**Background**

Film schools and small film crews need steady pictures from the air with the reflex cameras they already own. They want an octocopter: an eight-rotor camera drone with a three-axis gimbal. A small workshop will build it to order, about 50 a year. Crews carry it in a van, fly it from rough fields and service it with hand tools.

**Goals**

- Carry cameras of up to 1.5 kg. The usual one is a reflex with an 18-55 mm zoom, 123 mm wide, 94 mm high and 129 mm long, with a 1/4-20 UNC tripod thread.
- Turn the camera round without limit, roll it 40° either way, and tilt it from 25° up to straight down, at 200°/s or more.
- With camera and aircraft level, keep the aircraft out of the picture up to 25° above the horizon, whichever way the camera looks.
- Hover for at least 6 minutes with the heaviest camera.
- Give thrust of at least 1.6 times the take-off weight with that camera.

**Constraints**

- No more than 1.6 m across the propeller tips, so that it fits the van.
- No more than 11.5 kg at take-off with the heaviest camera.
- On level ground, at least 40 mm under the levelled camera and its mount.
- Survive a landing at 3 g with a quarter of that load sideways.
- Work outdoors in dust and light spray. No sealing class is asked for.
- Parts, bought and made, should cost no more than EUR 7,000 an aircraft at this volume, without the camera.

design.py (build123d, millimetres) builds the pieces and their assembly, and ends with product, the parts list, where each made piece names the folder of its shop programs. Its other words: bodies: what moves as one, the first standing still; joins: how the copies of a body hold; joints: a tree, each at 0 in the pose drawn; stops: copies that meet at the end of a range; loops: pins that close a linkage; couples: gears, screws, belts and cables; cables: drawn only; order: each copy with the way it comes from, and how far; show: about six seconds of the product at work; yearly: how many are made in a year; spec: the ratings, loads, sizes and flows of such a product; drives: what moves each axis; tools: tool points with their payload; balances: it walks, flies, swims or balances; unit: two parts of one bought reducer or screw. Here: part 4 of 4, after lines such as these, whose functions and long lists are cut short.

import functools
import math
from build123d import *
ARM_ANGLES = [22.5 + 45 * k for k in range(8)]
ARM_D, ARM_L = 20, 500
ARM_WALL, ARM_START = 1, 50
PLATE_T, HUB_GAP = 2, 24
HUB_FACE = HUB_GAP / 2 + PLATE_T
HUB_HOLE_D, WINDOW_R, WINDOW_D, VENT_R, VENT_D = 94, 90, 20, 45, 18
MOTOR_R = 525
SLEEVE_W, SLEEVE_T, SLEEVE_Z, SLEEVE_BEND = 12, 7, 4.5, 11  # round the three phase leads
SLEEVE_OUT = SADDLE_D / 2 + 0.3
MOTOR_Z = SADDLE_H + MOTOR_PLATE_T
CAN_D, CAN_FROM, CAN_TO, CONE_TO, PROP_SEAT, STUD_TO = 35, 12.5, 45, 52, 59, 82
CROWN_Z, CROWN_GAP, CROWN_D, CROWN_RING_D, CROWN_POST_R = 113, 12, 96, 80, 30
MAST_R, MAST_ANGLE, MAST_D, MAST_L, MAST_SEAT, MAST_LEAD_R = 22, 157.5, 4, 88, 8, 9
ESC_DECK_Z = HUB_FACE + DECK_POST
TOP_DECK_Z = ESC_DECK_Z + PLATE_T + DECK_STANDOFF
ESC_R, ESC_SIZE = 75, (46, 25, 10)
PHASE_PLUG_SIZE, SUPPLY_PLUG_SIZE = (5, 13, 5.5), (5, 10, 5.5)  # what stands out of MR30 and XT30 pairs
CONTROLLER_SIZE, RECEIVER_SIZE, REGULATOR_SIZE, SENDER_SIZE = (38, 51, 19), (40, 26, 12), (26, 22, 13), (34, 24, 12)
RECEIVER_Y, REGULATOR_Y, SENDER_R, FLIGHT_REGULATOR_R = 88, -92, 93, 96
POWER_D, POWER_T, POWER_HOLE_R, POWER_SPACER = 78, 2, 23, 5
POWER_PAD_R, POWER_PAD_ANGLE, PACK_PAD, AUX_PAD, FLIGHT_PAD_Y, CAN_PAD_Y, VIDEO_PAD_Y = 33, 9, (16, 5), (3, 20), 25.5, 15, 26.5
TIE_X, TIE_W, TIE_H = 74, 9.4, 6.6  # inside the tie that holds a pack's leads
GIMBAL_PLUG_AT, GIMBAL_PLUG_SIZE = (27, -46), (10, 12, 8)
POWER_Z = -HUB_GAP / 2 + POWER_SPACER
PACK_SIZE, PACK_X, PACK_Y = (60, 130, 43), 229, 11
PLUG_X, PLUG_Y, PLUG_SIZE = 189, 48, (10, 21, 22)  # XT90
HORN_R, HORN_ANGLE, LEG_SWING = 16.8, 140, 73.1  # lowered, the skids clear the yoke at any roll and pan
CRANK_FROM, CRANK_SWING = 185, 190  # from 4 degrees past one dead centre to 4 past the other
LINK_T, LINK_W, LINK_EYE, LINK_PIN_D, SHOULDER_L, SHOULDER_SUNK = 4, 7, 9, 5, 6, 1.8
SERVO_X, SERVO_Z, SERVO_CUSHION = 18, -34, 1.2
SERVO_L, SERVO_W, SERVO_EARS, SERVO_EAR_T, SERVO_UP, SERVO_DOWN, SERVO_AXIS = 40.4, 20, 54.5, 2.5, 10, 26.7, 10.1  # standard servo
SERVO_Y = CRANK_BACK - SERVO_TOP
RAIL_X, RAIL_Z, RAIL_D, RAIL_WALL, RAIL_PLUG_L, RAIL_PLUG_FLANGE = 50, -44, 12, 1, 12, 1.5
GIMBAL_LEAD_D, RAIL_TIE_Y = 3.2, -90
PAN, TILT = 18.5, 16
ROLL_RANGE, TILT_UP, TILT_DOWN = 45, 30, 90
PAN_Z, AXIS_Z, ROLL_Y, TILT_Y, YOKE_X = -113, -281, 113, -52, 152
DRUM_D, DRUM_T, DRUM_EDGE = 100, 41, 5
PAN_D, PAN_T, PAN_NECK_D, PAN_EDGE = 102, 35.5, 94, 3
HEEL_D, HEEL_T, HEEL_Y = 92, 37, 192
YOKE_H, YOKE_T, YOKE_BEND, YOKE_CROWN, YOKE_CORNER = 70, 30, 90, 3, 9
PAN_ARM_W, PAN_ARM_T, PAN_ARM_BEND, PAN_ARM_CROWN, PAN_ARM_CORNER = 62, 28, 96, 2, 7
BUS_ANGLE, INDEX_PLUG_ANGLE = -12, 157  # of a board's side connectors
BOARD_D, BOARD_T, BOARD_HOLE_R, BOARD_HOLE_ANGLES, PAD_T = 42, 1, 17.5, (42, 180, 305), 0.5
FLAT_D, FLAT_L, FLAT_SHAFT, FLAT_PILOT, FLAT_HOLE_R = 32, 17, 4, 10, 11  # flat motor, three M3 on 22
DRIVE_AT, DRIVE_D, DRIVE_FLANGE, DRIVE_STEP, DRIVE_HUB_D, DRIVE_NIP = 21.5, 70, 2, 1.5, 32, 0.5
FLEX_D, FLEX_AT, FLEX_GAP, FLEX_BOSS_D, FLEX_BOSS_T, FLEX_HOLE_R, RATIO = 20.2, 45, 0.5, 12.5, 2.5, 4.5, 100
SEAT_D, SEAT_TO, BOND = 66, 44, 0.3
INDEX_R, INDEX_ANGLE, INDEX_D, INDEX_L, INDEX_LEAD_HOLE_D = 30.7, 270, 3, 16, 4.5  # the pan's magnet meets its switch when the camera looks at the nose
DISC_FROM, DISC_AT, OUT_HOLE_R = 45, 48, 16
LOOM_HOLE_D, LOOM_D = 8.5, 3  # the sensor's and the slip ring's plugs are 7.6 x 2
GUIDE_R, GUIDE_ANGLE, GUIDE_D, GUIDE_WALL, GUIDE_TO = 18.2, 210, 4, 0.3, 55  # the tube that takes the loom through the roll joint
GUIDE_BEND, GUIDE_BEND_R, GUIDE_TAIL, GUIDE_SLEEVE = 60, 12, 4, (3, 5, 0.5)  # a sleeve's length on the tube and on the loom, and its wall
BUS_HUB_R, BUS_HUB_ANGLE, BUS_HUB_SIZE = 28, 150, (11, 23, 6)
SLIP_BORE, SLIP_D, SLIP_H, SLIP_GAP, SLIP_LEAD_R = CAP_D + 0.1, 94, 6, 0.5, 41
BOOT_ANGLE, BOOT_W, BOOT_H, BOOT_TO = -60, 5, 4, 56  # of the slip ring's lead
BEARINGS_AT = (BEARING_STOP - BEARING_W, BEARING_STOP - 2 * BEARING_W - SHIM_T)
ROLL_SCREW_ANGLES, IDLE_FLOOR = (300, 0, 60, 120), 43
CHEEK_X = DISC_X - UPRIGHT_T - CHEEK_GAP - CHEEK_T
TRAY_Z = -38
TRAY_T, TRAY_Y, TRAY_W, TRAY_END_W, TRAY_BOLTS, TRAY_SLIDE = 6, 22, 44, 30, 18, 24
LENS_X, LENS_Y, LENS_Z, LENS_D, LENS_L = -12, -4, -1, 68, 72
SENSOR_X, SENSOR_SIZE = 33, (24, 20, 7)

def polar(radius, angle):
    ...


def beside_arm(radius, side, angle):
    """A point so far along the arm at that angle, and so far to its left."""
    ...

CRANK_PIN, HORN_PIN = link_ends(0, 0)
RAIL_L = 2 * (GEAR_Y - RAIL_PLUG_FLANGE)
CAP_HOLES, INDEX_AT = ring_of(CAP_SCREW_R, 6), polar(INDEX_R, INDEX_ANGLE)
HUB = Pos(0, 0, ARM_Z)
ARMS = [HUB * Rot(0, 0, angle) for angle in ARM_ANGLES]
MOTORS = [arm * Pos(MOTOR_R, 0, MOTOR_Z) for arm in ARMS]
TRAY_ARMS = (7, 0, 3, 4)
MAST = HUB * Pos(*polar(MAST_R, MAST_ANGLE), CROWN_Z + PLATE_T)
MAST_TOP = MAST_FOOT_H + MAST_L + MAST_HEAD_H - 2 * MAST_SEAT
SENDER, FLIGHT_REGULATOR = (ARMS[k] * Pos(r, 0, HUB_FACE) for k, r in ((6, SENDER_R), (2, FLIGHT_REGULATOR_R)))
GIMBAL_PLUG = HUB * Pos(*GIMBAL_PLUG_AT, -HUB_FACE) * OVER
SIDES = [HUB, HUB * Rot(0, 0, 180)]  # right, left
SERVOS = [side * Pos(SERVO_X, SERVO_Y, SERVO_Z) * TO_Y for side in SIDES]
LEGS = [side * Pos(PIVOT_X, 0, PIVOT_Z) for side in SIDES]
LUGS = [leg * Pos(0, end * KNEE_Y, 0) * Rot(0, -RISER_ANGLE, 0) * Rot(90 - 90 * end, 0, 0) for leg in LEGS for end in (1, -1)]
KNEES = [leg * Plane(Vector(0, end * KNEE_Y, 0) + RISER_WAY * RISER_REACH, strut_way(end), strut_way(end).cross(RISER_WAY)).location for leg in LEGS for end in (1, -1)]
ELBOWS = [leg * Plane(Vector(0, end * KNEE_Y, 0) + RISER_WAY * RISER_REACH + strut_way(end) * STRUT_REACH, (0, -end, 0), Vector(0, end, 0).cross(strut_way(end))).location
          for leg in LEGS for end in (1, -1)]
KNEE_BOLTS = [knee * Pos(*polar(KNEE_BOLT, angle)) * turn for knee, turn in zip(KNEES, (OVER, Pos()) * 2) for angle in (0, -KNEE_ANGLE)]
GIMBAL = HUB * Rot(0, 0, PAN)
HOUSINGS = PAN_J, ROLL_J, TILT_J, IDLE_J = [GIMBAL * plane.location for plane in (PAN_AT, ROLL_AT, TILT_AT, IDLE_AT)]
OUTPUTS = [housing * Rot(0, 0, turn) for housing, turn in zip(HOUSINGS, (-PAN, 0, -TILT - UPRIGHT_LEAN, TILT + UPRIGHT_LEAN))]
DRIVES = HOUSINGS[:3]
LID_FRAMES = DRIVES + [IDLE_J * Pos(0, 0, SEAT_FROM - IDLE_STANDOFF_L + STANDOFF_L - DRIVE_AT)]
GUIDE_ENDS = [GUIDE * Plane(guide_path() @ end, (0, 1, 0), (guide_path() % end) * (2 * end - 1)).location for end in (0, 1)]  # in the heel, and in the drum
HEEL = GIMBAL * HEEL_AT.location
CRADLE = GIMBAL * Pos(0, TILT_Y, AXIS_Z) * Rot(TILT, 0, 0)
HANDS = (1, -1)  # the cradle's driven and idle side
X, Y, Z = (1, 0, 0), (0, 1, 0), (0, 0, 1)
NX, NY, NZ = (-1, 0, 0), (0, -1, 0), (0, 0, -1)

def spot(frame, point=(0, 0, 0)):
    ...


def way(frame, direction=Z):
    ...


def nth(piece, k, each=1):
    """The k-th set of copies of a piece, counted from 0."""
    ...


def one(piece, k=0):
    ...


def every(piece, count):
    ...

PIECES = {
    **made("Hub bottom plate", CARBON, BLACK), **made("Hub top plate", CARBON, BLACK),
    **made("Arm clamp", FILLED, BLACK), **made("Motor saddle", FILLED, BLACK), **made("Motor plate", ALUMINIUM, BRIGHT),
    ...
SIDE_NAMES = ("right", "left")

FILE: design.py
AXES = ("pan", "roll", "tilt")
SHELLS = ("Pan arm-1", "Yoke-1", "Yoke-1", "Yoke-1")
LIDS = ("Pan cap-1", *every("Drum cap", 3))
SHAFTS = ("Output shaft-1", "Roll shaft-1", "Output shaft-2", "Idle shaft-1")
EXTRAS = (["Index magnet-1"], ["Stop screw-1"], ["Stop screw-2", *every("Disc screw", 4)], ["Lead bush-1"])  # in each output disc
SEAT_PLUGS = ("Index switch-1", *every("Blanking plug", 3))
BOARDS = (*every("Servo board", 3), "Gimbal board-1")


def prop_of(k):
    return one(("Left propeller", "Right propeller")[k % 2], k // 2)


def lug_of(k):
    return one(("Leg horn", "Pivot lug")[k % 2], k // 2)


def rotor_of(k):
    return [one(f"Lift motor {part}", k) for part in ("bell", "cap", "shaft")]


def rings(piece, k):
    return nth(piece, k, 2)[:1 + (k < 3)]


def standoffs(k):
    return nth("Cap standoff", k, 6) if k < 3 else every("Idle standoff", 6)


def housing_side(k):
    parts = [one("Bearing seat", k), one("Seat dowel", k), SEAT_PLUGS[k], *rings("Bearing outer ring", k), *standoffs(k),
             LIDS[k], one("Cap seal", k), *nth("Cap screw", k, 6), one("Board pad", k), BOARDS[k], *nth("Board screw", k, 3), *nth("Board nut", k, 3)]
    drive = [*(one(piece, k) for piece in ("Bearing shim", "Bearing spacer", "Drive plate", "Circular spline", "Motor flange", "Flat motor stator")),
             *nth("Spline screw", k, 6), *nth("Flat motor screw", k, 3), *nth("Flange screw", k, 3)]
    return parts + drive * (k < 3) + [one("Bus hub", k)] * (k < 2)


def output_side(k):
    between = [one("Inner shim", k), one("Gear seal", k), one("Flexspline", k), *nth("Flexspline screw", k, 6)] if k < 3 else ["Idle sleeve-1"]
    return [SHAFTS[k], one("Locknut", k), one("Retaining ring", k), *rings("Bearing inner ring", k), *between, *EXTRAS[k]]


BODIES = {
    "frame": ["Hub bottom plate-1"],
    **{f"rotor {k + 1}": [*rotor_of(k), prop_of(k), one("Propeller washer", k), one("Propeller nut", k)] for k in range(8)},
    **{f"{side} leg": [*(one(piece, k) for piece in ("Leg shaft", "Leg horn", "Pivot lug", "Horn pin", "Skid")), *nth("Knee bolt", k, 4), *nth("Knee nut", k, 4),
                       *(copy for piece in ("Shaft pin", "Riser", "Knee", "Strut", "Skid elbow") for copy in nth(piece, k, 2))] for k, side in enumerate(SIDE_NAMES)},
    **{f"{side} crank": [one("Servo disc", k), one("Crank", k), *nth("Crank screw", k, 2), one("Crank pin", k)] for k, side in enumerate(SIDE_NAMES)},
    **{f"{side} link": [one("Retract link", k)] for k, side in enumerate(SIDE_NAMES)},
    "pan arm": ["Pan arm-1", "Slip ring rotor-1", *housing_side(0), *output_side(1), *every("Heel screw", 4), "Heel gasket-1", "Heel cap-1", *nth("Cap screw", 4, 6)],
    "yoke": ["Yoke-1", "Loom guide-1", *every("Loom sleeve", 2), *housing_side(1), *housing_side(2), *housing_side(3)],
    "cradle": ["Camera tray-1", *output_side(2), *output_side(3), "Inertial sensor-1", "Camera body-1", "Camera lens-1", "Lens glass-1", "Camera screw-1",
               *(copy for piece in ("Upright", "Cheek spacer", "Brace spacer", "Cheek", "Brace disc", "Cheek screw", "Brace screw", "Brace bolt", "Brace nut") for copy in every(piece, 2)),
               *every("Upright washer", 4), *every("Upright screw", 4), *every("Tray screw", 4)],
    **{f"{axis} rotor": [one("Flat motor rotor", k), one("Wave generator", k), one("Magnet holder", k), one("Encoder magnet", k)] for k, axis in enumerate(AXES)},
}


def hinge(name, on, moves, frame, point=(0, 0, 0), axis=Z, **more):
    return {"name": name, "type": "hinge", "on": on, "moves": moves, "at": spot(frame, point), "axis": way(frame, axis), **more}


JOINTS = [
    *(hinge(f"rotor {k + 1}", "frame", f"rotor {k + 1}", motor, (0, 0, CAN_TO / 2)) for k, motor in enumerate(MOTORS)),
    hinge("pan", "frame", "pan arm", PAN_J, (0, 0, BEARINGS_AT[0])),
    hinge("roll", "pan arm", "yoke", ROLL_J, (0, 0, BEARINGS_AT[0]), range=[-ROLL_RANGE, ROLL_RANGE]),
    hinge("tilt", "yoke", "cradle", CRADLE, axis=X, range=[-TILT_UP - TILT, TILT_DOWN - TILT]),
    *(hinge(f"{axis} rotor", on, f"{axis} rotor", drive, (0, 0, DRIVE_AT - 5)) for axis, on, drive in zip(AXES, ("pan arm", "yoke", "yoke"), DRIVES)),
    *(joint for k, side in enumerate(SIDE_NAMES) for joint in (
        hinge(f"{side} retract", "frame", f"{side} crank", SERVOS[k], (0, 0, SERVO_UP), NZ, range=[0, CRANK_SWING], lifted=True),
        hinge(f"{side} link", f"{side} crank", f"{side} link", SIDES[k], tuple(CRANK_PIN + Vector(0, LINK_T / 2, 0)), Y),
        hinge(f"{side} leg", "frame", f"{side} leg", LEGS[k], axis=Y, range=[-1, LEG_SWING], lifted=True))),
]

# The saddles' halves squeeze their arms as the bolts draw them together.
JOINS = [
    *([one("Arm clamp", k), one("Arm", arm), "clamp"] for k, arm in enumerate([*range(8), *range(8), *TRAY_ARMS])),
    *([one("Rail clip", k), one("Rail", int(k < 2)), "clamp"] for k in range(4)),
    *([one("Rail plug", k), one("Rail", int(k in (0, 3))), "glue"] for k in range(4)),
    ["Mast-1", "Mast foot-1", "glue"], ["Mast-1", "Mast head-1", "glue"],
    *([one("Gear plate dowel", k), one("Retract base", k // 2), "press"] for k in range(4)), *([one("Seat dowel", k), one("Bearing seat", k), "press"] for k in range(4)),
    # Spring pins and the bushes are sold oversize and drawn as fitted; each lug traps its bush's flange.
    *([one("Crank bush", k), one("Retract base", k), "press"] for k in range(2)),
    *(join for k in range(4) for join in (
        [one("Leg bush", k), one("Gear plate", k // 2), "press"], [one("Shaft pin", k), one("Leg shaft", k // 2), "press"], [one("Shaft pin", k), lug_of(k), "press"],
        [one("Riser", k), lug_of(k), "glue"], [one("Skid elbow", k), one("Strut", k), "glue"], [one("Skid elbow", k), one("Skid", k // 2), "glue"],
        [one("Riser", k), one("Knee", k), "glue"], [one("Strut", k), one("Knee", k), "glue"])),
    # The seats are etched and bonded with epoxy into the bored sleeves, the two of the tilt axis together on one mandrel.
    *([one("Bearing seat", k), shell, "glue"] for k, shell in enumerate(SHELLS)),
    ["Index magnet-1", "Output shaft-1", "glue"], ["Index switch-1", "Bearing seat-1", "glue"],
    ["Loom guide-1", "Drive plate-2", "glue"], *([sleeve, "Loom guide-1", "glue"] for sleeve in every("Loom sleeve", 2)),
    *([one(part, k), one(on, k), "glue"] for k in range(3) for part, on in (("Wave generator", "Flat motor rotor"), ("Magnet holder", "Flat motor rotor"), ("Encoder magnet", "Magnet holder"))),
    *([one("Cable tie", k), "Hub bottom plate-1", "tie"] for k in range(2)), ["Rail tie-1", "Rail-1", "tie"],
    ["Antenna-1", "Mast head-1", "glue"], ["Flight controller-1", "Avionics deck-1", "glue"], ["Inertial sensor-1", "Camera tray-1", "glue"],
    *([copy, "Hub top plate-1", "glue"] for copy in ("Receiver-1", *every("Regulator", 2), "Video sender-1")), ["Gimbal socket-1", "Hub bottom plate-1", "glue"],
    *([copy, "Controller deck-1", "glue"] for copy in every("Speed controller", 8)),
    *([one("Bus hub", k), one("Drive plate", k), "glue"] for k in range(2)), *([one("Pack grip", k), one("Battery tray", k // 2), "glue"] for k in range(4)),
    ["Slip ring rotor-1", "Pan arm-1", "glue"], ["Slip ring stator-1", "Pan adapter-1", "glue"],
    *([one("Strap", k), one(piece, k), "tie"] for k in range(2) for piece in ("Pack", "Battery tray")),
    # The cable bushes and the plugs grip by small ribs, which are not drawn
    *([one("Arm bush", k), one("Arm", k // 2), "press"] for k in range(16)),
    ["Lead bush-1", "Idle shaft-1", "press"], *([SEAT_PLUGS[k], one("Bearing seat", k), "press"] for k in (1, 2, 3)),
]


def put(what, frame=HUB, side=Z, travel=60):
    return {"put": [what] if isinstance(what, str) else what, "from": way(frame, side), "travel": travel}


def put_round(what, frame, *moves):
    """For a way in with a corner; the moves count from the piece's place outward."""
    return {"put": [what], "path": [spot(Rot(*frame.orientation), move) for move in moves]}


def group(name, first, *steps):
    return {"group": name, "steps": [{"put": [first]}, *steps]}


def retract_steps(k):
    """One leg with its drive. The link is pinned to the horn in the open; the gear plate then slides onto the dowels and the shaft."""
    side, plate = SIDES[k], f"gear plate {k + 1}"
    return [put(nth("Gear plate dowel", k, 2), side, Y), put(one("Crank bush", k), side, Y),
            put([one("Retract servo", k), one("Servo disc", k), *nth("Servo grommet", k, 4)], side, NY), put(nth("Servo screw", k, 4), side, NY),
            put(one("Crank", k), side, Y), put(nth("Crank screw", k, 2), side, Y), put(one("Retract link", k), side, Y, 30), put(one("Crank pin", k), side, Y, 20),
            *leg_steps(k), put(one("Horn pin", k), side, Y, 20),
            group(plate, one("Gear plate", k), put(nth("Leg bush", k, 2), side, NY, 10)), put("@" + plate, side, Y, 8), put(nth("Gear plate bolt", k, 2), side, Y, 20)]


def motor_steps(k):
    name = f"motor {k + 1}"
    return [group(name, one("Motor plate", k), put([one("Lift motor stator", k), one("Lead sleeve", k), *rotor_of(k)]), put(nth("Lift motor screw", k, 4), side=NZ)), put("@" + name)]


def rib_steps(k):
    name = f"ribs {k + 1}"
    return [group(name, one("Rib spacer", k), *(put(one(piece, 2 * k + i), ARMS[k], side, 20) for i, side in enumerate((NY, Y)) for piece in ("Dome rib", "Rib screw"))),
            put("@" + name, side=NZ, travel=30)]


def leg_steps(k):
    name, steps = f"leg {k + 1}", []
    for i in (2 * k, 2 * k + 1):
        knee = KNEES[i]
        steps += [put(one("Skid elbow", i), ELBOWS[i], NX, 30), put(one("Strut", i), knee, NX, 30), put(one("Knee", i), knee, NX, 40),
                  put(one("Riser", i), LUGS[i], NX, 40), put(nth("Knee bolt", i, 2), KNEE_BOLTS[2 * i], Z, 30), put(nth("Knee nut", i, 2), KNEE_BOLTS[2 * i], NZ, 20), put(lug_of(i), LUGS[i], NX, 30)]
    steps += [put(one("Leg shaft", k), SIDES[k], Y, 240), put(one("Shaft pin", 2 * k), LUGS[2 * k], NZ, 30), put(one("Shaft pin", 2 * k + 1), LUGS[2 * k + 1], Z, 30)]
    return [group(name, one("Skid", k), *steps), put_round("@" + name, SIDES[k], (0, 0, -20), (15, 0, 0), (0, 0, -130))]


def cartridge_steps(k):
    """The two splines are meshed in view and greased; the wave generator goes in last, on its motor, while this is turned slowly."""
    def inward(what):
        return put(what, HOUSINGS[k], NZ)

    def outward(what):
        return put(what, HOUSINGS[k], Z, 40)

    bearings = [list(both) for both in zip(rings("Bearing outer ring", k), rings("Bearing inner ring", k))]
    stack = [bearings[0], one("Bearing shim", k), one("Inner shim", k), bearings[1]] if k < 3 else ["Idle sleeve-1", bearings[0]]
    steps = [group(f"seat {k + 1}", one("Bearing seat", k), outward(one("Seat dowel", k)), outward(SEAT_PLUGS[k])), outward(f"@seat {k + 1}"), outward(SHAFTS[k]),
             *map(inward, [*stack, one("Locknut", k), one("Retaining ring", k)]), outward(EXTRAS[k])]
    if k < 3:
        steps += [*map(inward, [one("Gear seal", k), one("Bearing spacer", k), one("Flexspline", k), nth("Flexspline screw", k, 6), one("Drive plate", k), standoffs(k),
                                one("Circular spline", k), nth("Spline screw", k, 6), *["Loom guide-1"] * (k == 1)]),
                  *[put("Loom sleeve-2", GUIDE_ENDS[1], Z, 4)] * (k == 1),
                  group(f"drive {k + 1}", one("Motor flange", k), inward([one("Flat motor stator", k), one("Flat motor rotor", k)]), outward(nth("Flat motor screw", k, 3)),
                        outward(one("Wave generator", k)), inward(one("Magnet holder", k)), inward(one("Encoder magnet", k))),
                  inward(f"@drive {k + 1}"), inward(nth("Flange screw", k, 3)), *[inward(one("Bus hub", k))] * (k < 2)]
    else:
        steps += [inward(standoffs(k))]
    return steps + [group(f"cap {k + 1}", LIDS[k], outward(one("Cap seal", k)), outward(one("Board pad", k)), outward(BOARDS[k]), inward(nth("Board screw", k, 3)), outward(nth("Board nut", k, 3))),
                    inward(f"@cap {k + 1}"), inward(nth("Cap screw", k, 6))]


def each_hand(*pieces, out=False):
    """Steps that fit the same pieces to both sides of the cradle, from its middle or from outside."""
    return [put(nth(piece, k, each), CRADLE, (hand if out else -hand, 0, 0), 25) for k, hand in enumerate(HANDS) for piece, each in pieces]


def flat(lists):
    return [item for items in lists for item in items]


ORDER = [
    # The hub is built upside down on its top plate, whose bolts locate the clamps; the arms slide in, and the bottom plate closes it.
    {"put": ["Hub top plate-1"]}, put(every("Deck post", 4)), put(every("Deck post screw", 4), side=NZ), put(every("Rib foot", 8)), put(every("Inner bolt", 16)),
    put(every("Outer washer", 16)), put(every("Outer bolt", 16)),
    put(nth("Arm clamp", 0, 16), side=NZ), *(put(one("Arm", k), arm, X, 100) for k, arm in enumerate(ARMS)),
    *(put(one("Arm clamp", 16 + k), ARMS[arm], X, ARM_L) for k, arm in enumerate(TRAY_ARMS)), *(put(one("Arm bush", k), ARMS[k // 2], (NX, X)[k % 2], 8) for k in range(16)),
    # The power board comes with its leads soldered on and the joints lacquered; the leads end in the speed controllers' plugs and at the packs' sockets.
    group("bottom plate", "Hub bottom plate-1", put([*every("Pack grommet", 2), "Gimbal grommet-1"]), {"put": every("Cable tie", 2), "in_place": "threaded"},
          put(every("Power board screw", 4), side=NZ), put(every("Power board spacer", 4)), put("Power board-1"), put(every("Power board nut", 4))),
    put("@bottom plate", side=NZ), put(every("Inner nut", 16) + every("Outer nut", 16), side=NZ),
    put(nth("Motor saddle", 1, 8)), *flat(motor_steps(k) for k in range(8)), put(every("Saddle bolt", 16), travel=100),
    put(nth("Motor saddle", 0, 8), side=NZ), put(every("Saddle washer", 16), side=NZ), put(every("Saddle nut", 16), side=NZ),

    *flat([group(f"battery tray {k + 1}", one("Battery tray", k), put([one("Power socket", k), one("Power plug", k)]), put(nth("Socket bolt", k, 2)), put(nth("Socket nut", k, 2), side=NZ),
                 put(nth("Pack grip", k, 2))), put(f"@battery tray {k + 1}")] for k in range(2)),
    put(every("Tray bolt", 8)), put(every("Tray washer", 8), side=NZ), put(every("Tray nut", 8), side=NZ),
    # The undercarriage is built on the bench from two like halves, each of which takes the other's shaft, and is then bolted under the hub.
    group("undercarriage", "Retract base-1", *retract_steps(0), group("left half", "Retract base-2", *retract_steps(1)), put_round("@left half", HUB, (0, -8, 0), (0, 0, -140))),
    put("@undercarriage", side=NZ, travel=100), put(every("Base bolt", 8)), put(["Gimbal socket-1", "Gimbal plug-1"], side=NZ),
    put(["Receiver-1", *every("Regulator", 2)]), put(["Video sender-1", "Aerial socket-1", "Aerial-1"]),
    put("Controller deck-1"), put(every("Deck standoff", 4)), *(put([one(piece, k) for piece in ("Speed controller", "Phase plug", "Supply plug")]) for k in range(8)),
    put("Avionics deck-1"), put(every("Deck screw", 4)), put("Flight controller-1"),
    group("dome", "Crown plate-1", put("Antenna grommet-1"), put("Mast foot-1"), put("Mast screw-1", side=NZ), put("Dome hood-1"), put(every("Crown standoff", 8), side=NZ), put(every("Crown screw", 8)),
          *flat(rib_steps(k) for k in range(8)), put("Crown ring-1", side=NZ, travel=100), put(every("Crown ring screw", 8), side=NZ)),
    put("@dome", travel=100), *(put(one(piece, k), ARMS[k], side, 25) for k in range(8) for piece, side in (("Foot bolt", Y), ("Foot nut", NY))),
    put("Mast-1"), put("Mast head-1"), put("Antenna-1"),
    group("gimbal", "Pan arm-1", *cartridge_steps(0),
          group("yoke", "Yoke-1", *flat(cartridge_steps(k) for k in (1, 2, 3))), put("@yoke", GIMBAL, NY, 100),
          *(put(what, HEEL, NZ) for what in (every("Heel screw", 4), "Loom sleeve-1", "Heel gasket-1", "Heel cap-1", nth("Cap screw", 4, 6))),
          *each_hand(("Upright", 1), ("Upright washer", 2), ("Upright screw", 2), ("Cheek spacer", 1), ("Brace spacer", 1)),
          group("tray", "Camera tray-1", *each_hand(("Cheek", 1), ("Tray screw", 2), ("Brace disc", 1), out=True), *each_hand(("Brace bolt", 1)),
                *each_hand(("Brace nut", 1), out=True), put("Inertial sensor-1", CRADLE, NZ)),
          put("@tray", CRADLE, NY, 120), *each_hand(("Cheek screw", 1), ("Brace screw", 1)),
          put(["Slip ring rotor-1", "Slip ring stator-1"]), put("Pan adapter-1"), put("Gimbal post-1"), put(every("Post foot screw", 6)),
          group("dampers", "Rail-1", put(["Rail clip-3"], side=NY), put(["Rail clip-4"], side=Y), put(every("Damper plate", 2), side=NZ), put(nth("Rail clip", 0, 2)), put("Rail-2", side=Y, travel=RAIL_L),
                put(every("Clip bolt", 8)), put(nth("Rail plug", 0, 2), side=Y), put(nth("Rail plug", 1, 2), side=NY), put(every("Buffer seat", 4)), put(every("Buffer", 4)),
                put(nth("Buffer screw", 0, 4), side=NZ), put("Gimbal plate-1"), put(nth("Buffer screw", 1, 4)), {"put": ["Rail tie-1"], "in_place": "threaded"}),
          put("@dampers"), put(every("Post washer", 6)), put(every("Post screw", 6))),
    put("@gimbal", side=NZ, travel=100), put(nth("Rail screw", 0, 2), side=Y, travel=20), put(nth("Rail screw", 1, 2), side=NY, travel=20),
    put(["Camera body-1", "Camera lens-1", "Lens glass-1"], CRADLE, NY, 150), put("Camera screw-1", CRADLE, NZ),
    *flat([put([one("Pack", k), one("Balance plug", k)]), {"put": [one("Strap", k)], "in_place": "threaded"}] for k in range(2)),
    put([prop_of(k) for k in range(8)]), put(every("Propeller washer", 8)), put(every("Propeller nut", 8)),
]


def route(body, frame, *points):
    """Points of a cable on one body, each as a place and a direction in that frame."""
    return [[body, spot(frame, place), way(frame, direction)] for place, direction in points]


def cable(d, colour, *routes):
    return {"d": d, "finish": f"{colour} rubber", "through": flat(routes)}


def arm_cables(k):
    arm, esc_z, fc_z = ARMS[k], ESC_DECK_Z + PLATE_T + ESC_SIZE[2] / 2, TOP_DECK_Z + 12
    inner, outer, tip = ESC_R - ESC_SIZE[0] / 2, ESC_R + ESC_SIZE[0] / 2, MOTOR_R + SLEEVE_OUT
    base, mouth = MOTOR_Z + SLEEVE_Z, MOTOR_Z + SLEEVE_Z - 2 * SLEEVE_BEND
    across, along = polar(1, ARM_ANGLES[k])
    socket = min(CONTROLLER_SIZE[0] / abs(across), CONTROLLER_SIZE[1] / abs(along)) / 2 + 1
    pad = polar(POWER_PAD_R, POWER_PAD_ANGLE)
    phases = [cable(3, "black", route("frame", arm, ((MOTOR_R + 15, y, base), X), ((tip, y, base), X), ((tip + SLEEVE_BEND, y, base - SLEEVE_BEND), NZ), ((tip, y, mouth), NX),
                                      ((ARM_START + 20, y, mouth), NX), ((ARM_START, y, mouth), NX), ((ARM_START - 11, y, 9.5), Z), ((ARM_START - 11, y, 22), Z),
                                      ((inner, y, 35), X), ((outer + 5, y, 35), X), ((outer + 18, y, 48), Z), ((outer + PHASE_PLUG_SIZE[0], y, esc_z), NX))) for y in (-3.1, 0, 3.1)]
    supply = [cable(3, colour, route("frame", arm, ((inner - SUPPLY_PLUG_SIZE[0], y / 2, esc_z), NX), ((pad[0], y, 44), NZ), ((pad[0], y, POWER_Z + POWER_T), NZ)))
              for colour, y in (("red", pad[1]), ("black", -pad[1]))]
    signals = [cable(2.4, colour, route("frame", arm, ((outer - back, y, esc_z + 5), Z), ((outer - back - 13, y * 0.8, top), NX), ((socket, y / 4, fc_z), NX)))
               for colour, back, y, top in (("#3f8fe6", 5, -9, 79), ("#3f8fe6", 13, 0, 84), ("red", 8, 9, 78))]
    return phases + supply + signals


def pack_cables(k):
    hand, rear, top = HANDS[k], PACK_Y + PACK_SIZE[1] / 2, 2 * PLUG_SIZE[2]
    leads = []
    for colour, s in (("red", -1), ("black", 1)):
        x, y = hand * (PACK_X - (16, -8)[k]) + 2.5 * s, hand * PLUG_Y + 5 * s
        over = ((((x, rear + 14, 58), Z), ((hand * (PLUG_X + 9), y + 24, 73), (-0.5, -1, 0))) if k == 0 else
                (((x, rear + 14, 60), Z), ((x, rear - 4, 76 + s), NY), ((hand * (PLUG_X + 9), y + 34, 68 + s), (0.3, -1, -0.15))))
        leads += [cable(4, colour, route("frame", HUB, ((x, rear, 43), Y), *over, ((hand * PLUG_X, y, top), NZ))),
                  cable(4.5, colour, route("frame", SIDES[k], ((PLUG_X, PLUG_Y + 5 * s, 0), NZ), ((PLUG_X - 26, PLUG_Y - 5 + 5 * s, -24), (-1, -0.35, 0)), ((115, 16 + 4 * s, -23), (-1, -0.5, 0.1)),
                                           ((TIE_X, 2.3 * s, -HUB_FACE - 2.3), NX), ((PACK_PAD[0] + 16, 3 * s, -26), NX), ((PACK_PAD[0] + 0.5, 4.2 * s, -HUB_FACE), (-0.15, 0.1 * s, 1)),
                                           ((PACK_PAD[0], PACK_PAD[1] * s, POWER_Z), Z)))]
    return leads


def servo_cables(k):
    """Power from the retracts' regulator, and the command from the flight controller; the right one's lead first runs forward under the hub."""
    hand, (x, y), leads = HANDS[k], polar(WINDOW_R, -45), []
    for colour, s in (("black", -1.5), ("red", 0), ("orange", 1.5)):
        forward = (((42 + s, 24, -21), NY), ((44 + s, -30, -22), NY)) * (k == 0)
        end = ([((hand * 30, y + 4 + s, 24), (-hand, 0, 0)), ((hand * (7 + s), REGULATOR_Y + REGULATOR_SIZE[1] / 2, 24), NY)] if s <= 0 else
               [((hand * 30, y - 6, 42), (-hand, -0.3, 0.3)), ((hand * 7, -ESC_R - 7, ESC_DECK_Z + 4), Z), ((hand * 7, -58, TOP_DECK_Z + 16), Y), ((hand * 7, -CONTROLLER_SIZE[1] / 2, TOP_DECK_Z + 15), Y)])
        exit_y = SERVO_Y - SERVO_DOWN + 4 + s
        leads.append(cable(1.4, colour, route("frame", SIDES[k], ((SERVO_X + SERVO_AXIS, exit_y, SERVO_Z + 6), X), ((SERVO_X + SERVO_AXIS + 8, exit_y - 1, SERVO_Z + 9), (1, -0.3 * hand, 0.6))),
                           route("frame", HUB, *forward, ((hand * (x - 2), y + 4 + s, -HUB_FACE), Z), ((hand * (x - 2), y + 2 + s, HUB_FACE), Z), *end)))
    return leads


def out_of_cradle(side):
    """From the gimbal board through the idle tilt shaft to the tray's underside; two leads run side by side."""
    return (route("yoke", LID_FRAMES[3], ((side, -BOARD_D / 2, 2.3), NY), ((side, -37, 7), NY), ((side, -44, 14), Z), ((side, -37, 21), Y), ((side, -14, 20), Y), ((side, 0, 26), (0, 0.5, 1)))
            + route("cradle", OUTPUTS[3], ((side, OUT_HOLE_R - 0.3, IDLE_FLOOR - 1), (0, 0.15, 1)), ((side, OUT_HOLE_R, DISC_AT), Z))
            + route("cradle", CRADLE, ((-CHEEK_X - 8, TRAY_Y - 2 + side, -9), NZ), ((-CHEEK_X - 8, TRAY_Y + side, -41), NZ), ((-CHEEK_X + 2, TRAY_Y + side, -50), X),
                    ((LENS_X - 8, TRAY_Y + 22 + side, -47), X), ((6, TRAY_Y + 22 + side, -47), X)))


def around(radius, angle, z, out=0, on=0, up=0):
    """A cable's point in a drum; its direction is so much outward, on round the axis, and along it."""
    return (*polar(radius, angle), z), tuple(Vector(out, on, up).rotate(Axis.Z, angle))


def to_board(angle):
    """The last stretch, over the cap's lip, into a connector on a board's rim."""
    return [around(35, angle + 180, 6, -1, 0, -0.25), around(BOARD_D / 2, angle + 180, 2.4, -1)]


def from_hub(k):
    """Out of one of a hub's four sockets, and outward between two standoffs."""
    side, top, bend = (1.5 - k) * BUS_HUB_SIZE[1] / 4, DRIVE_AT - BUS_HUB_SIZE[2], 3 * LOOM_D
    heading = Vector(polar(1, BUS_HUB_ANGLE + 22 * (1.5 - k)))
    socket = Vector(*beside_arm(BUS_HUB_R, side, BUS_HUB_ANGLE), top)
    return [(tuple(socket), NZ), (tuple(socket + heading * bend - Vector(0, 0, bend)), tuple(heading))]


def to_hub(k):
    return [(place, tuple(-Vector(direction))) for place, direction in from_hub(k)[::-1]]


YOKE_MID = (YOKE_X - DRUM_T / 2, ROLL_Y + DRUM_T / 2)
PAN_ARM_MID = (HEEL_Y - HEEL_T / 2, PAN_Z + PAN_T / 2)


def through_yoke(hand):
    x, y = YOKE_MID
    return route("yoke", GIMBAL, ((hand * 80, y - 9, AXIS_Z), (hand, -0.4, 0)), ((hand * x, y - YOKE_BEND, AXIS_Z), NY))


# Supply: two 6S packs in parallel, 22.2 V, 56 A in the hover (8 minutes) and 140 A at full thrust. Pulling the two XT90 plugs cuts all drives; in flight the radio disarms them.
# Flight packs have no cut-off of their own, which would drop the aircraft: the flight controller reads their voltage from an 11 to 1 divider on the power board, lowers the legs and lands.
# 22.2 V, 8 x 17 A: power board (30 A fuses), XT30 plugs, speed controllers (40 A), MR30 plugs, three phase leads through each arm, lift motors. The flight controller commands each.
# 22.2 V, 3.2 A: power board (5 A fuse), front regulator. 7.4 V, 8.4 A: both retract servos (4 A each at stall), which the flight controller commands, and the video sender.
# 22.2 V, 0.2 A: power board (3 A fuse), rear regulator. 7.4 V, 0.5 A: flight controller with its antenna and receiver, and nothing else.
# 22.2 V, CAN from the flight controller, and the video pair: power board (6.3 A fuse), plug (8.5 A), slip ring (8 A), pan drum's hub, roll drum's hub (6.5 A), tilt and idle drums, on cores of 0.34 mm2.
# The flat motors are wound for 18 V, so that the packs drive them at full speed under load. The gimbal draws 2.1 A at its rated torques, and 5.6 A with all three drives at their peak, to which each board
# limits its motor by its shunt and amplifier (1.8 A). The fuse and all behind it bear that. Each board has one lead from a hub, and a socket of 3.5 A. The loom's contacts go into their plugs after it is drawn in.
# Each servo board feeds its motor's phases and Hall sensors by an eight-way ribbon, and reads the magnet on its rotor. There are no brakes.
# Which of a rotor's 100 turns it is in, the pan learns from its index switch (12 V from its board), and roll and tilt from the inertial sensor against the airframe's attitude.
# 3.3 V, 20 mA: gimbal board, through the idle tilt shaft, inertial sensor. The video pair leaves the idle drum's loom by a coaxial plug and takes the same way to the camera.
CABLES = [
    *flat(arm_cables(k) for k in range(8)),
    *flat(pack_cables(k) for k in range(2)),
    *flat(servo_cables(k) for k in range(2)),
    *(cable(2, colour, route("frame", HUB, ((x, AUX_PAD[1], POWER_Z + POWER_T), Z), ((x, 6, 30), NY), ((x, -50, 30), NY), ((x, REGULATOR_Y + REGULATOR_SIZE[1] / 2, 19), NY)))
      for colour, x in (("red", AUX_PAD[0]), ("black", -AUX_PAD[0]))),
    *(cable(2, colour, route("frame", HUB, ((x, FLIGHT_PAD_Y, POWER_Z + POWER_T), Z), ((x - 4, 46, 22), (-0.4, 1, 0.2))), route("frame", FLIGHT_REGULATOR, ((-REGULATOR_SIZE[0] / 2, -x, 7), X)))
      for colour, x in (("red", AUX_PAD[0]), ("black", -AUX_PAD[0]))),
    *(cable(1.8, colour, route("frame", frame, ((s, 0, size[2]), Z)),
            route("frame", HUB, ((x + s, ESC_R + 7, ESC_DECK_Z + 1), Z), ((x + s, 58, TOP_DECK_Z + 16), NY), ((x + s, CONTROLLER_SIZE[1] / 2, TOP_DECK_Z + 15), NY)))
      for frame, size, x in ((FLIGHT_REGULATOR, REGULATOR_SIZE, -6), (HUB * Pos(0, RECEIVER_Y, HUB_FACE), RECEIVER_SIZE, 2)) for colour, s in (("black", -2), ("red", 0), ("white", 2))),
    *(cable(1.5, colour, route("frame", HUB, ((REGULATOR_SIZE[0] / 2, REGULATOR_Y - 5, z), X), ((*beside_arm(SENDER_R + 5, -SENDER_SIZE[1] / 2, ARM_ANGLES[6]), z), (1, 0.4, 0))))
      for colour, z in (("red", 22), ("black", 20))),
    cable(1.2, "yellow", route("frame", HUB, ((0, -VIDEO_PAD_Y, POWER_Z + POWER_T), Z), ((7, -42, 18), (0.4, -1, 0.6)), ((*beside_arm(SENDER_R - SENDER_SIZE[0] / 2, -7, ARM_ANGLES[6]), 23), (0.4, -1, 0)))),
    cable(3, "black", route("frame", MAST, ((19, -6, MAST_TOP + 1), NZ), ((4, -3, 45), (-0.15, 0, -1)), ((*polar(MAST_LEAD_R - MAST_R, MAST_ANGLE), 6), NZ),
                            ((*polar(MAST_LEAD_R - MAST_R, MAST_ANGLE), TOP_DECK_Z + CONTROLLER_SIZE[2] - CROWN_Z), NZ))),
    cable(2.2, "grey", route("frame", HUB, ((0, -CAN_PAD_Y, POWER_Z + POWER_T), Z), ((28, -12, 52), (0.4, 0, 1)), ((33, -12, TOP_DECK_Z + 2), Z), ((CONTROLLER_SIZE[0] / 2, -14, TOP_DECK_Z + 17), NX))),
    cable(GIMBAL_LEAD_D, "black", route("frame", HUB, ((0, -AUX_PAD[1], POWER_Z), NZ), ((0, -AUX_PAD[1], -HUB_GAP / 2), NZ), ((13, -21, -24), X)), route("frame", GIMBAL_PLUG, ((0, -GIMBAL_PLUG_SIZE[1], 3.5), Y))),
    # The gimbal's lead is tied under a rail. Its free loop is too short to sag into the pan arm's sweep
    cable(GIMBAL_LEAD_D, "black", route("frame", GIMBAL_PLUG, ((0, GIMBAL_PLUG_SIZE[1], 3.5), Y)),
          route("frame", HUB, ((33, -72, -36), (0.2, -0.1, -1)), ((42, -78, -52), (1, -0.6, -0.2)), ((RAIL_X, RAIL_TIE_Y, RAIL_Z - (RAIL_D + GIMBAL_LEAD_D) / 2), NY), ((RAIL_X - 1, RAIL_TIE_Y - 12, -62), NZ),
                ((RAIL_X - 4, RAIL_TIE_Y, -71), (-0.3, 1, 0))),
          route("frame", OUTPUTS[0] * Rot(0, 0, BOOT_ANGLE), ((BOOT_TO, 0, DRUM_T + SLIP_H - BOOT_H / 2), NX))),
    cable(LOOM_D, "black", route("pan arm", PAN_J, ((0, SLIP_LEAD_R, DRUM_T), NZ), ((0, SLIP_LEAD_R, 24), NZ), around(46, 112, 8, 0, 1, -0.3), *to_hub(3))),
    cable(LOOM_D, "black", route("pan arm", PAN_J, *from_hub(2), around(46, 130, 12, 0, -1, 0.7), around(47, 100, 17, 0.4, -1, 0.1)),
          route("pan arm", GIMBAL, ((0, PAN_ARM_MID[0] - PAN_ARM_BEND, PAN_ARM_MID[1]), Y), ((0, PAN_ARM_MID[0], PAN_ARM_MID[1] - PAN_ARM_BEND), NZ)),
          route("pan arm", HEEL, ((0, 52, 17), NY), ((-20, 14, 12), (-0.3, -1, -0.1))),
          route("yoke", ROLL_J, around(14, GUIDE_ANGLE + 38, GUIDE_TO + GUIDE_SLEEVE[1] + 10, 0.4, -1), around(GUIDE_R, GUIDE_ANGLE, GUIDE_TO + GUIDE_SLEEVE[1], up=-1), around(GUIDE_R, GUIDE_ANGLE, DRIVE_AT, up=-1)),
          route("yoke", GUIDE_ENDS[1], ((0, 0, -GUIDE_TAIL), Z), ((0, 0, GUIDE_SLEEVE[1]), Z)), route("yoke", ROLL_J, around(45, 190, 7, 0, -1, 0.15), *to_hub(0))),
    cable(LOOM_D, "black", route("yoke", ROLL_J, *from_hub(1), around(54, 163, 13, 1, 0.2, 0.4)), through_yoke(1),
          route("yoke", TILT_J, ((8, 45, 14), (-0.6, -1, 0)), around(43, 122, 12, 0, 1), around(44, 152, 9, 0, 1, -0.2), *to_board(BUS_ANGLE))),
    cable(LOOM_D, "black", route("yoke", ROLL_J, *from_hub(3), around(45, 112, 10, 0, -1, 0.4), around(42, 60, 18, 0, -1), around(47, 15, 20, 0.8, -1)), through_yoke(-1),
          route("yoke", LID_FRAMES[3], ((8, 45, 14), (-0.6, -1, 0)), around(43, 122, 12, 0, 1), around(44, 152, 9, 0, 1, -0.2), *to_board(BUS_ANGLE))),
    # Every lead to a board has a loop of 80, so that the cap lies beside its drum to be plugged. The USB socket then takes an angled plug, in the 13 before the cap's lip.
    *(cable(2.5, "black", route(body, drive, *from_hub(k), around(46, 190 - 20 * k, 15, 0, 1, 1.5), around(43, 200, 26, 0, 1), around(43, 212, 18, 0, 0, -1), around(46, 190, 9, 0, -1, -0.2), *to_board(BUS_ANGLE)))
      for body, drive, k in zip(("pan arm", "yoke"), DRIVES, (1, 2))),
    *(cable(1.5, "orange", route(body, drive, ((0, -FLAT_D / 2 - 4, DRIVE_AT - 5.9), NY), ((9, -38, 16), X), ((25, -33, 11), NZ), ((9, -37, 6), NX), ((0, -BOARD_D / 2, 2.3), Y)))
      for body, drive in zip(("pan arm", "yoke", "yoke"), DRIVES)),
    cable(1.5, "grey", route("pan arm", PAN_J, ((*INDEX_AT, SEAT_TO - INDEX_L), NZ), ((*INDEX_AT, DRIVE_AT), NZ), ((10, -40, 13), X), around(43, 322, 9, 0, 1, -0.2), *to_board(INDEX_PLUG_ANGLE))),
    cable(2, "black", out_of_cradle(-0.7), route("cradle", CRADLE, ((SENSOR_X - SENSOR_SIZE[0] / 2, TRAY_Y + 5, TRAY_Z - TRAY_T - 3.5), X))),
    cable(1.2, "black", out_of_cradle(1), route("cradle", CRADLE, ((40, TRAY_Y + 17, -48), (1, -0.3, 0)), ((54, TRAY_Y + 4, TRAY_Z - 2), Z), ((53, TRAY_Y + 4, -24), Z), ((LENS_X + 52, TRAY_Y + 4, -14), NX))),
]


product = {
    "name": "Octocopter with a three-axis camera gimbal",
    "yearly": 50,
    "pieces": PIECES,
    "bodies": BODIES,
    "joins": JOINS,
    "joints": JOINTS,
    "loops": [{"between": [f"{side} link", f"{side} leg"], "at": spot(frame, tuple(HORN_PIN + Vector(0, LINK_T / 2, 0))), "axis": way(frame, Y)} for side, frame in zip(SIDE_NAMES, SIDES)],
    "stops": [{"joint": f"{side} retract", "at": CRANK_SWING, "between": [one("Retract link", k), one("Retract base", k)]} for k, side in enumerate(SIDE_NAMES)],
    "couples": [{"follows": f"{axis} rotor", "drive": axis, "ratio": RATIO, "between": [one("Wave generator", k), one("Flexspline", k)], "unit": True} for k, axis in enumerate(AXES)],
    "drives": [
        *({"joint": f"rotor {k + 1}", "by": [one("Lift motor stator", k), one("Lift motor bell", k)], "rated": 0.35, "peak": 0.5, "speed": 42000} for k in range(8)),
        *({"joint": axis, "by": [one("Flat motor stator", k), one("Flat motor rotor", k)], "rated": 1.8, "peak": 4.8, "speed": 240} for k, axis in enumerate(AXES)),
        *({"joint": f"{side} retract", "by": [one("Retract servo", k), one("Servo disc", k)], "rated": 1, "peak": 3.2, "speed": 60} for k, side in enumerate(SIDE_NAMES)),
    ],
    "tools": [{"on": "Camera tray-1", "at": spot(CRADLE), "payload_kg": 1.5}],
    "balances": True,
    "cables": CABLES,
    "order": ORDER,
    "show": [
        {"move": {**{f"rotor {k + 1}": 720 * (step + 1) * (-1) ** k for k in range(8)}, **move}, "seconds": 1.2, "steady": True} for step, move in enumerate((
            {"pan": -70, "tilt": -TILT, "roll": 20}, {"pan": 40, "tilt": 70, "roll": -25}, {"pan": 160, "tilt": -35, "roll": 0},
            {"pan": 60, "tilt": 0, "right retract": 80, "left retract": 80}, {"pan": -PAN, "tilt": -TILT, "right retract": CRANK_SWING, "left retract": CRANK_SWING}))
    ],
    "spec": {
        "grams": 8300,
        "volts": 22.2,
        # One rotor's full thrust; the rated payload and a leg in a landing at 3 g with drift.
        "loads": [{"on": "Lift motor stator-1", "newtons": 23, "way": list(Z)}, {"on": "Camera tray-1", "newtons": 45, "way": list(NZ)}, {"joint": "right leg", "newton_metres": 25}],
    },
}
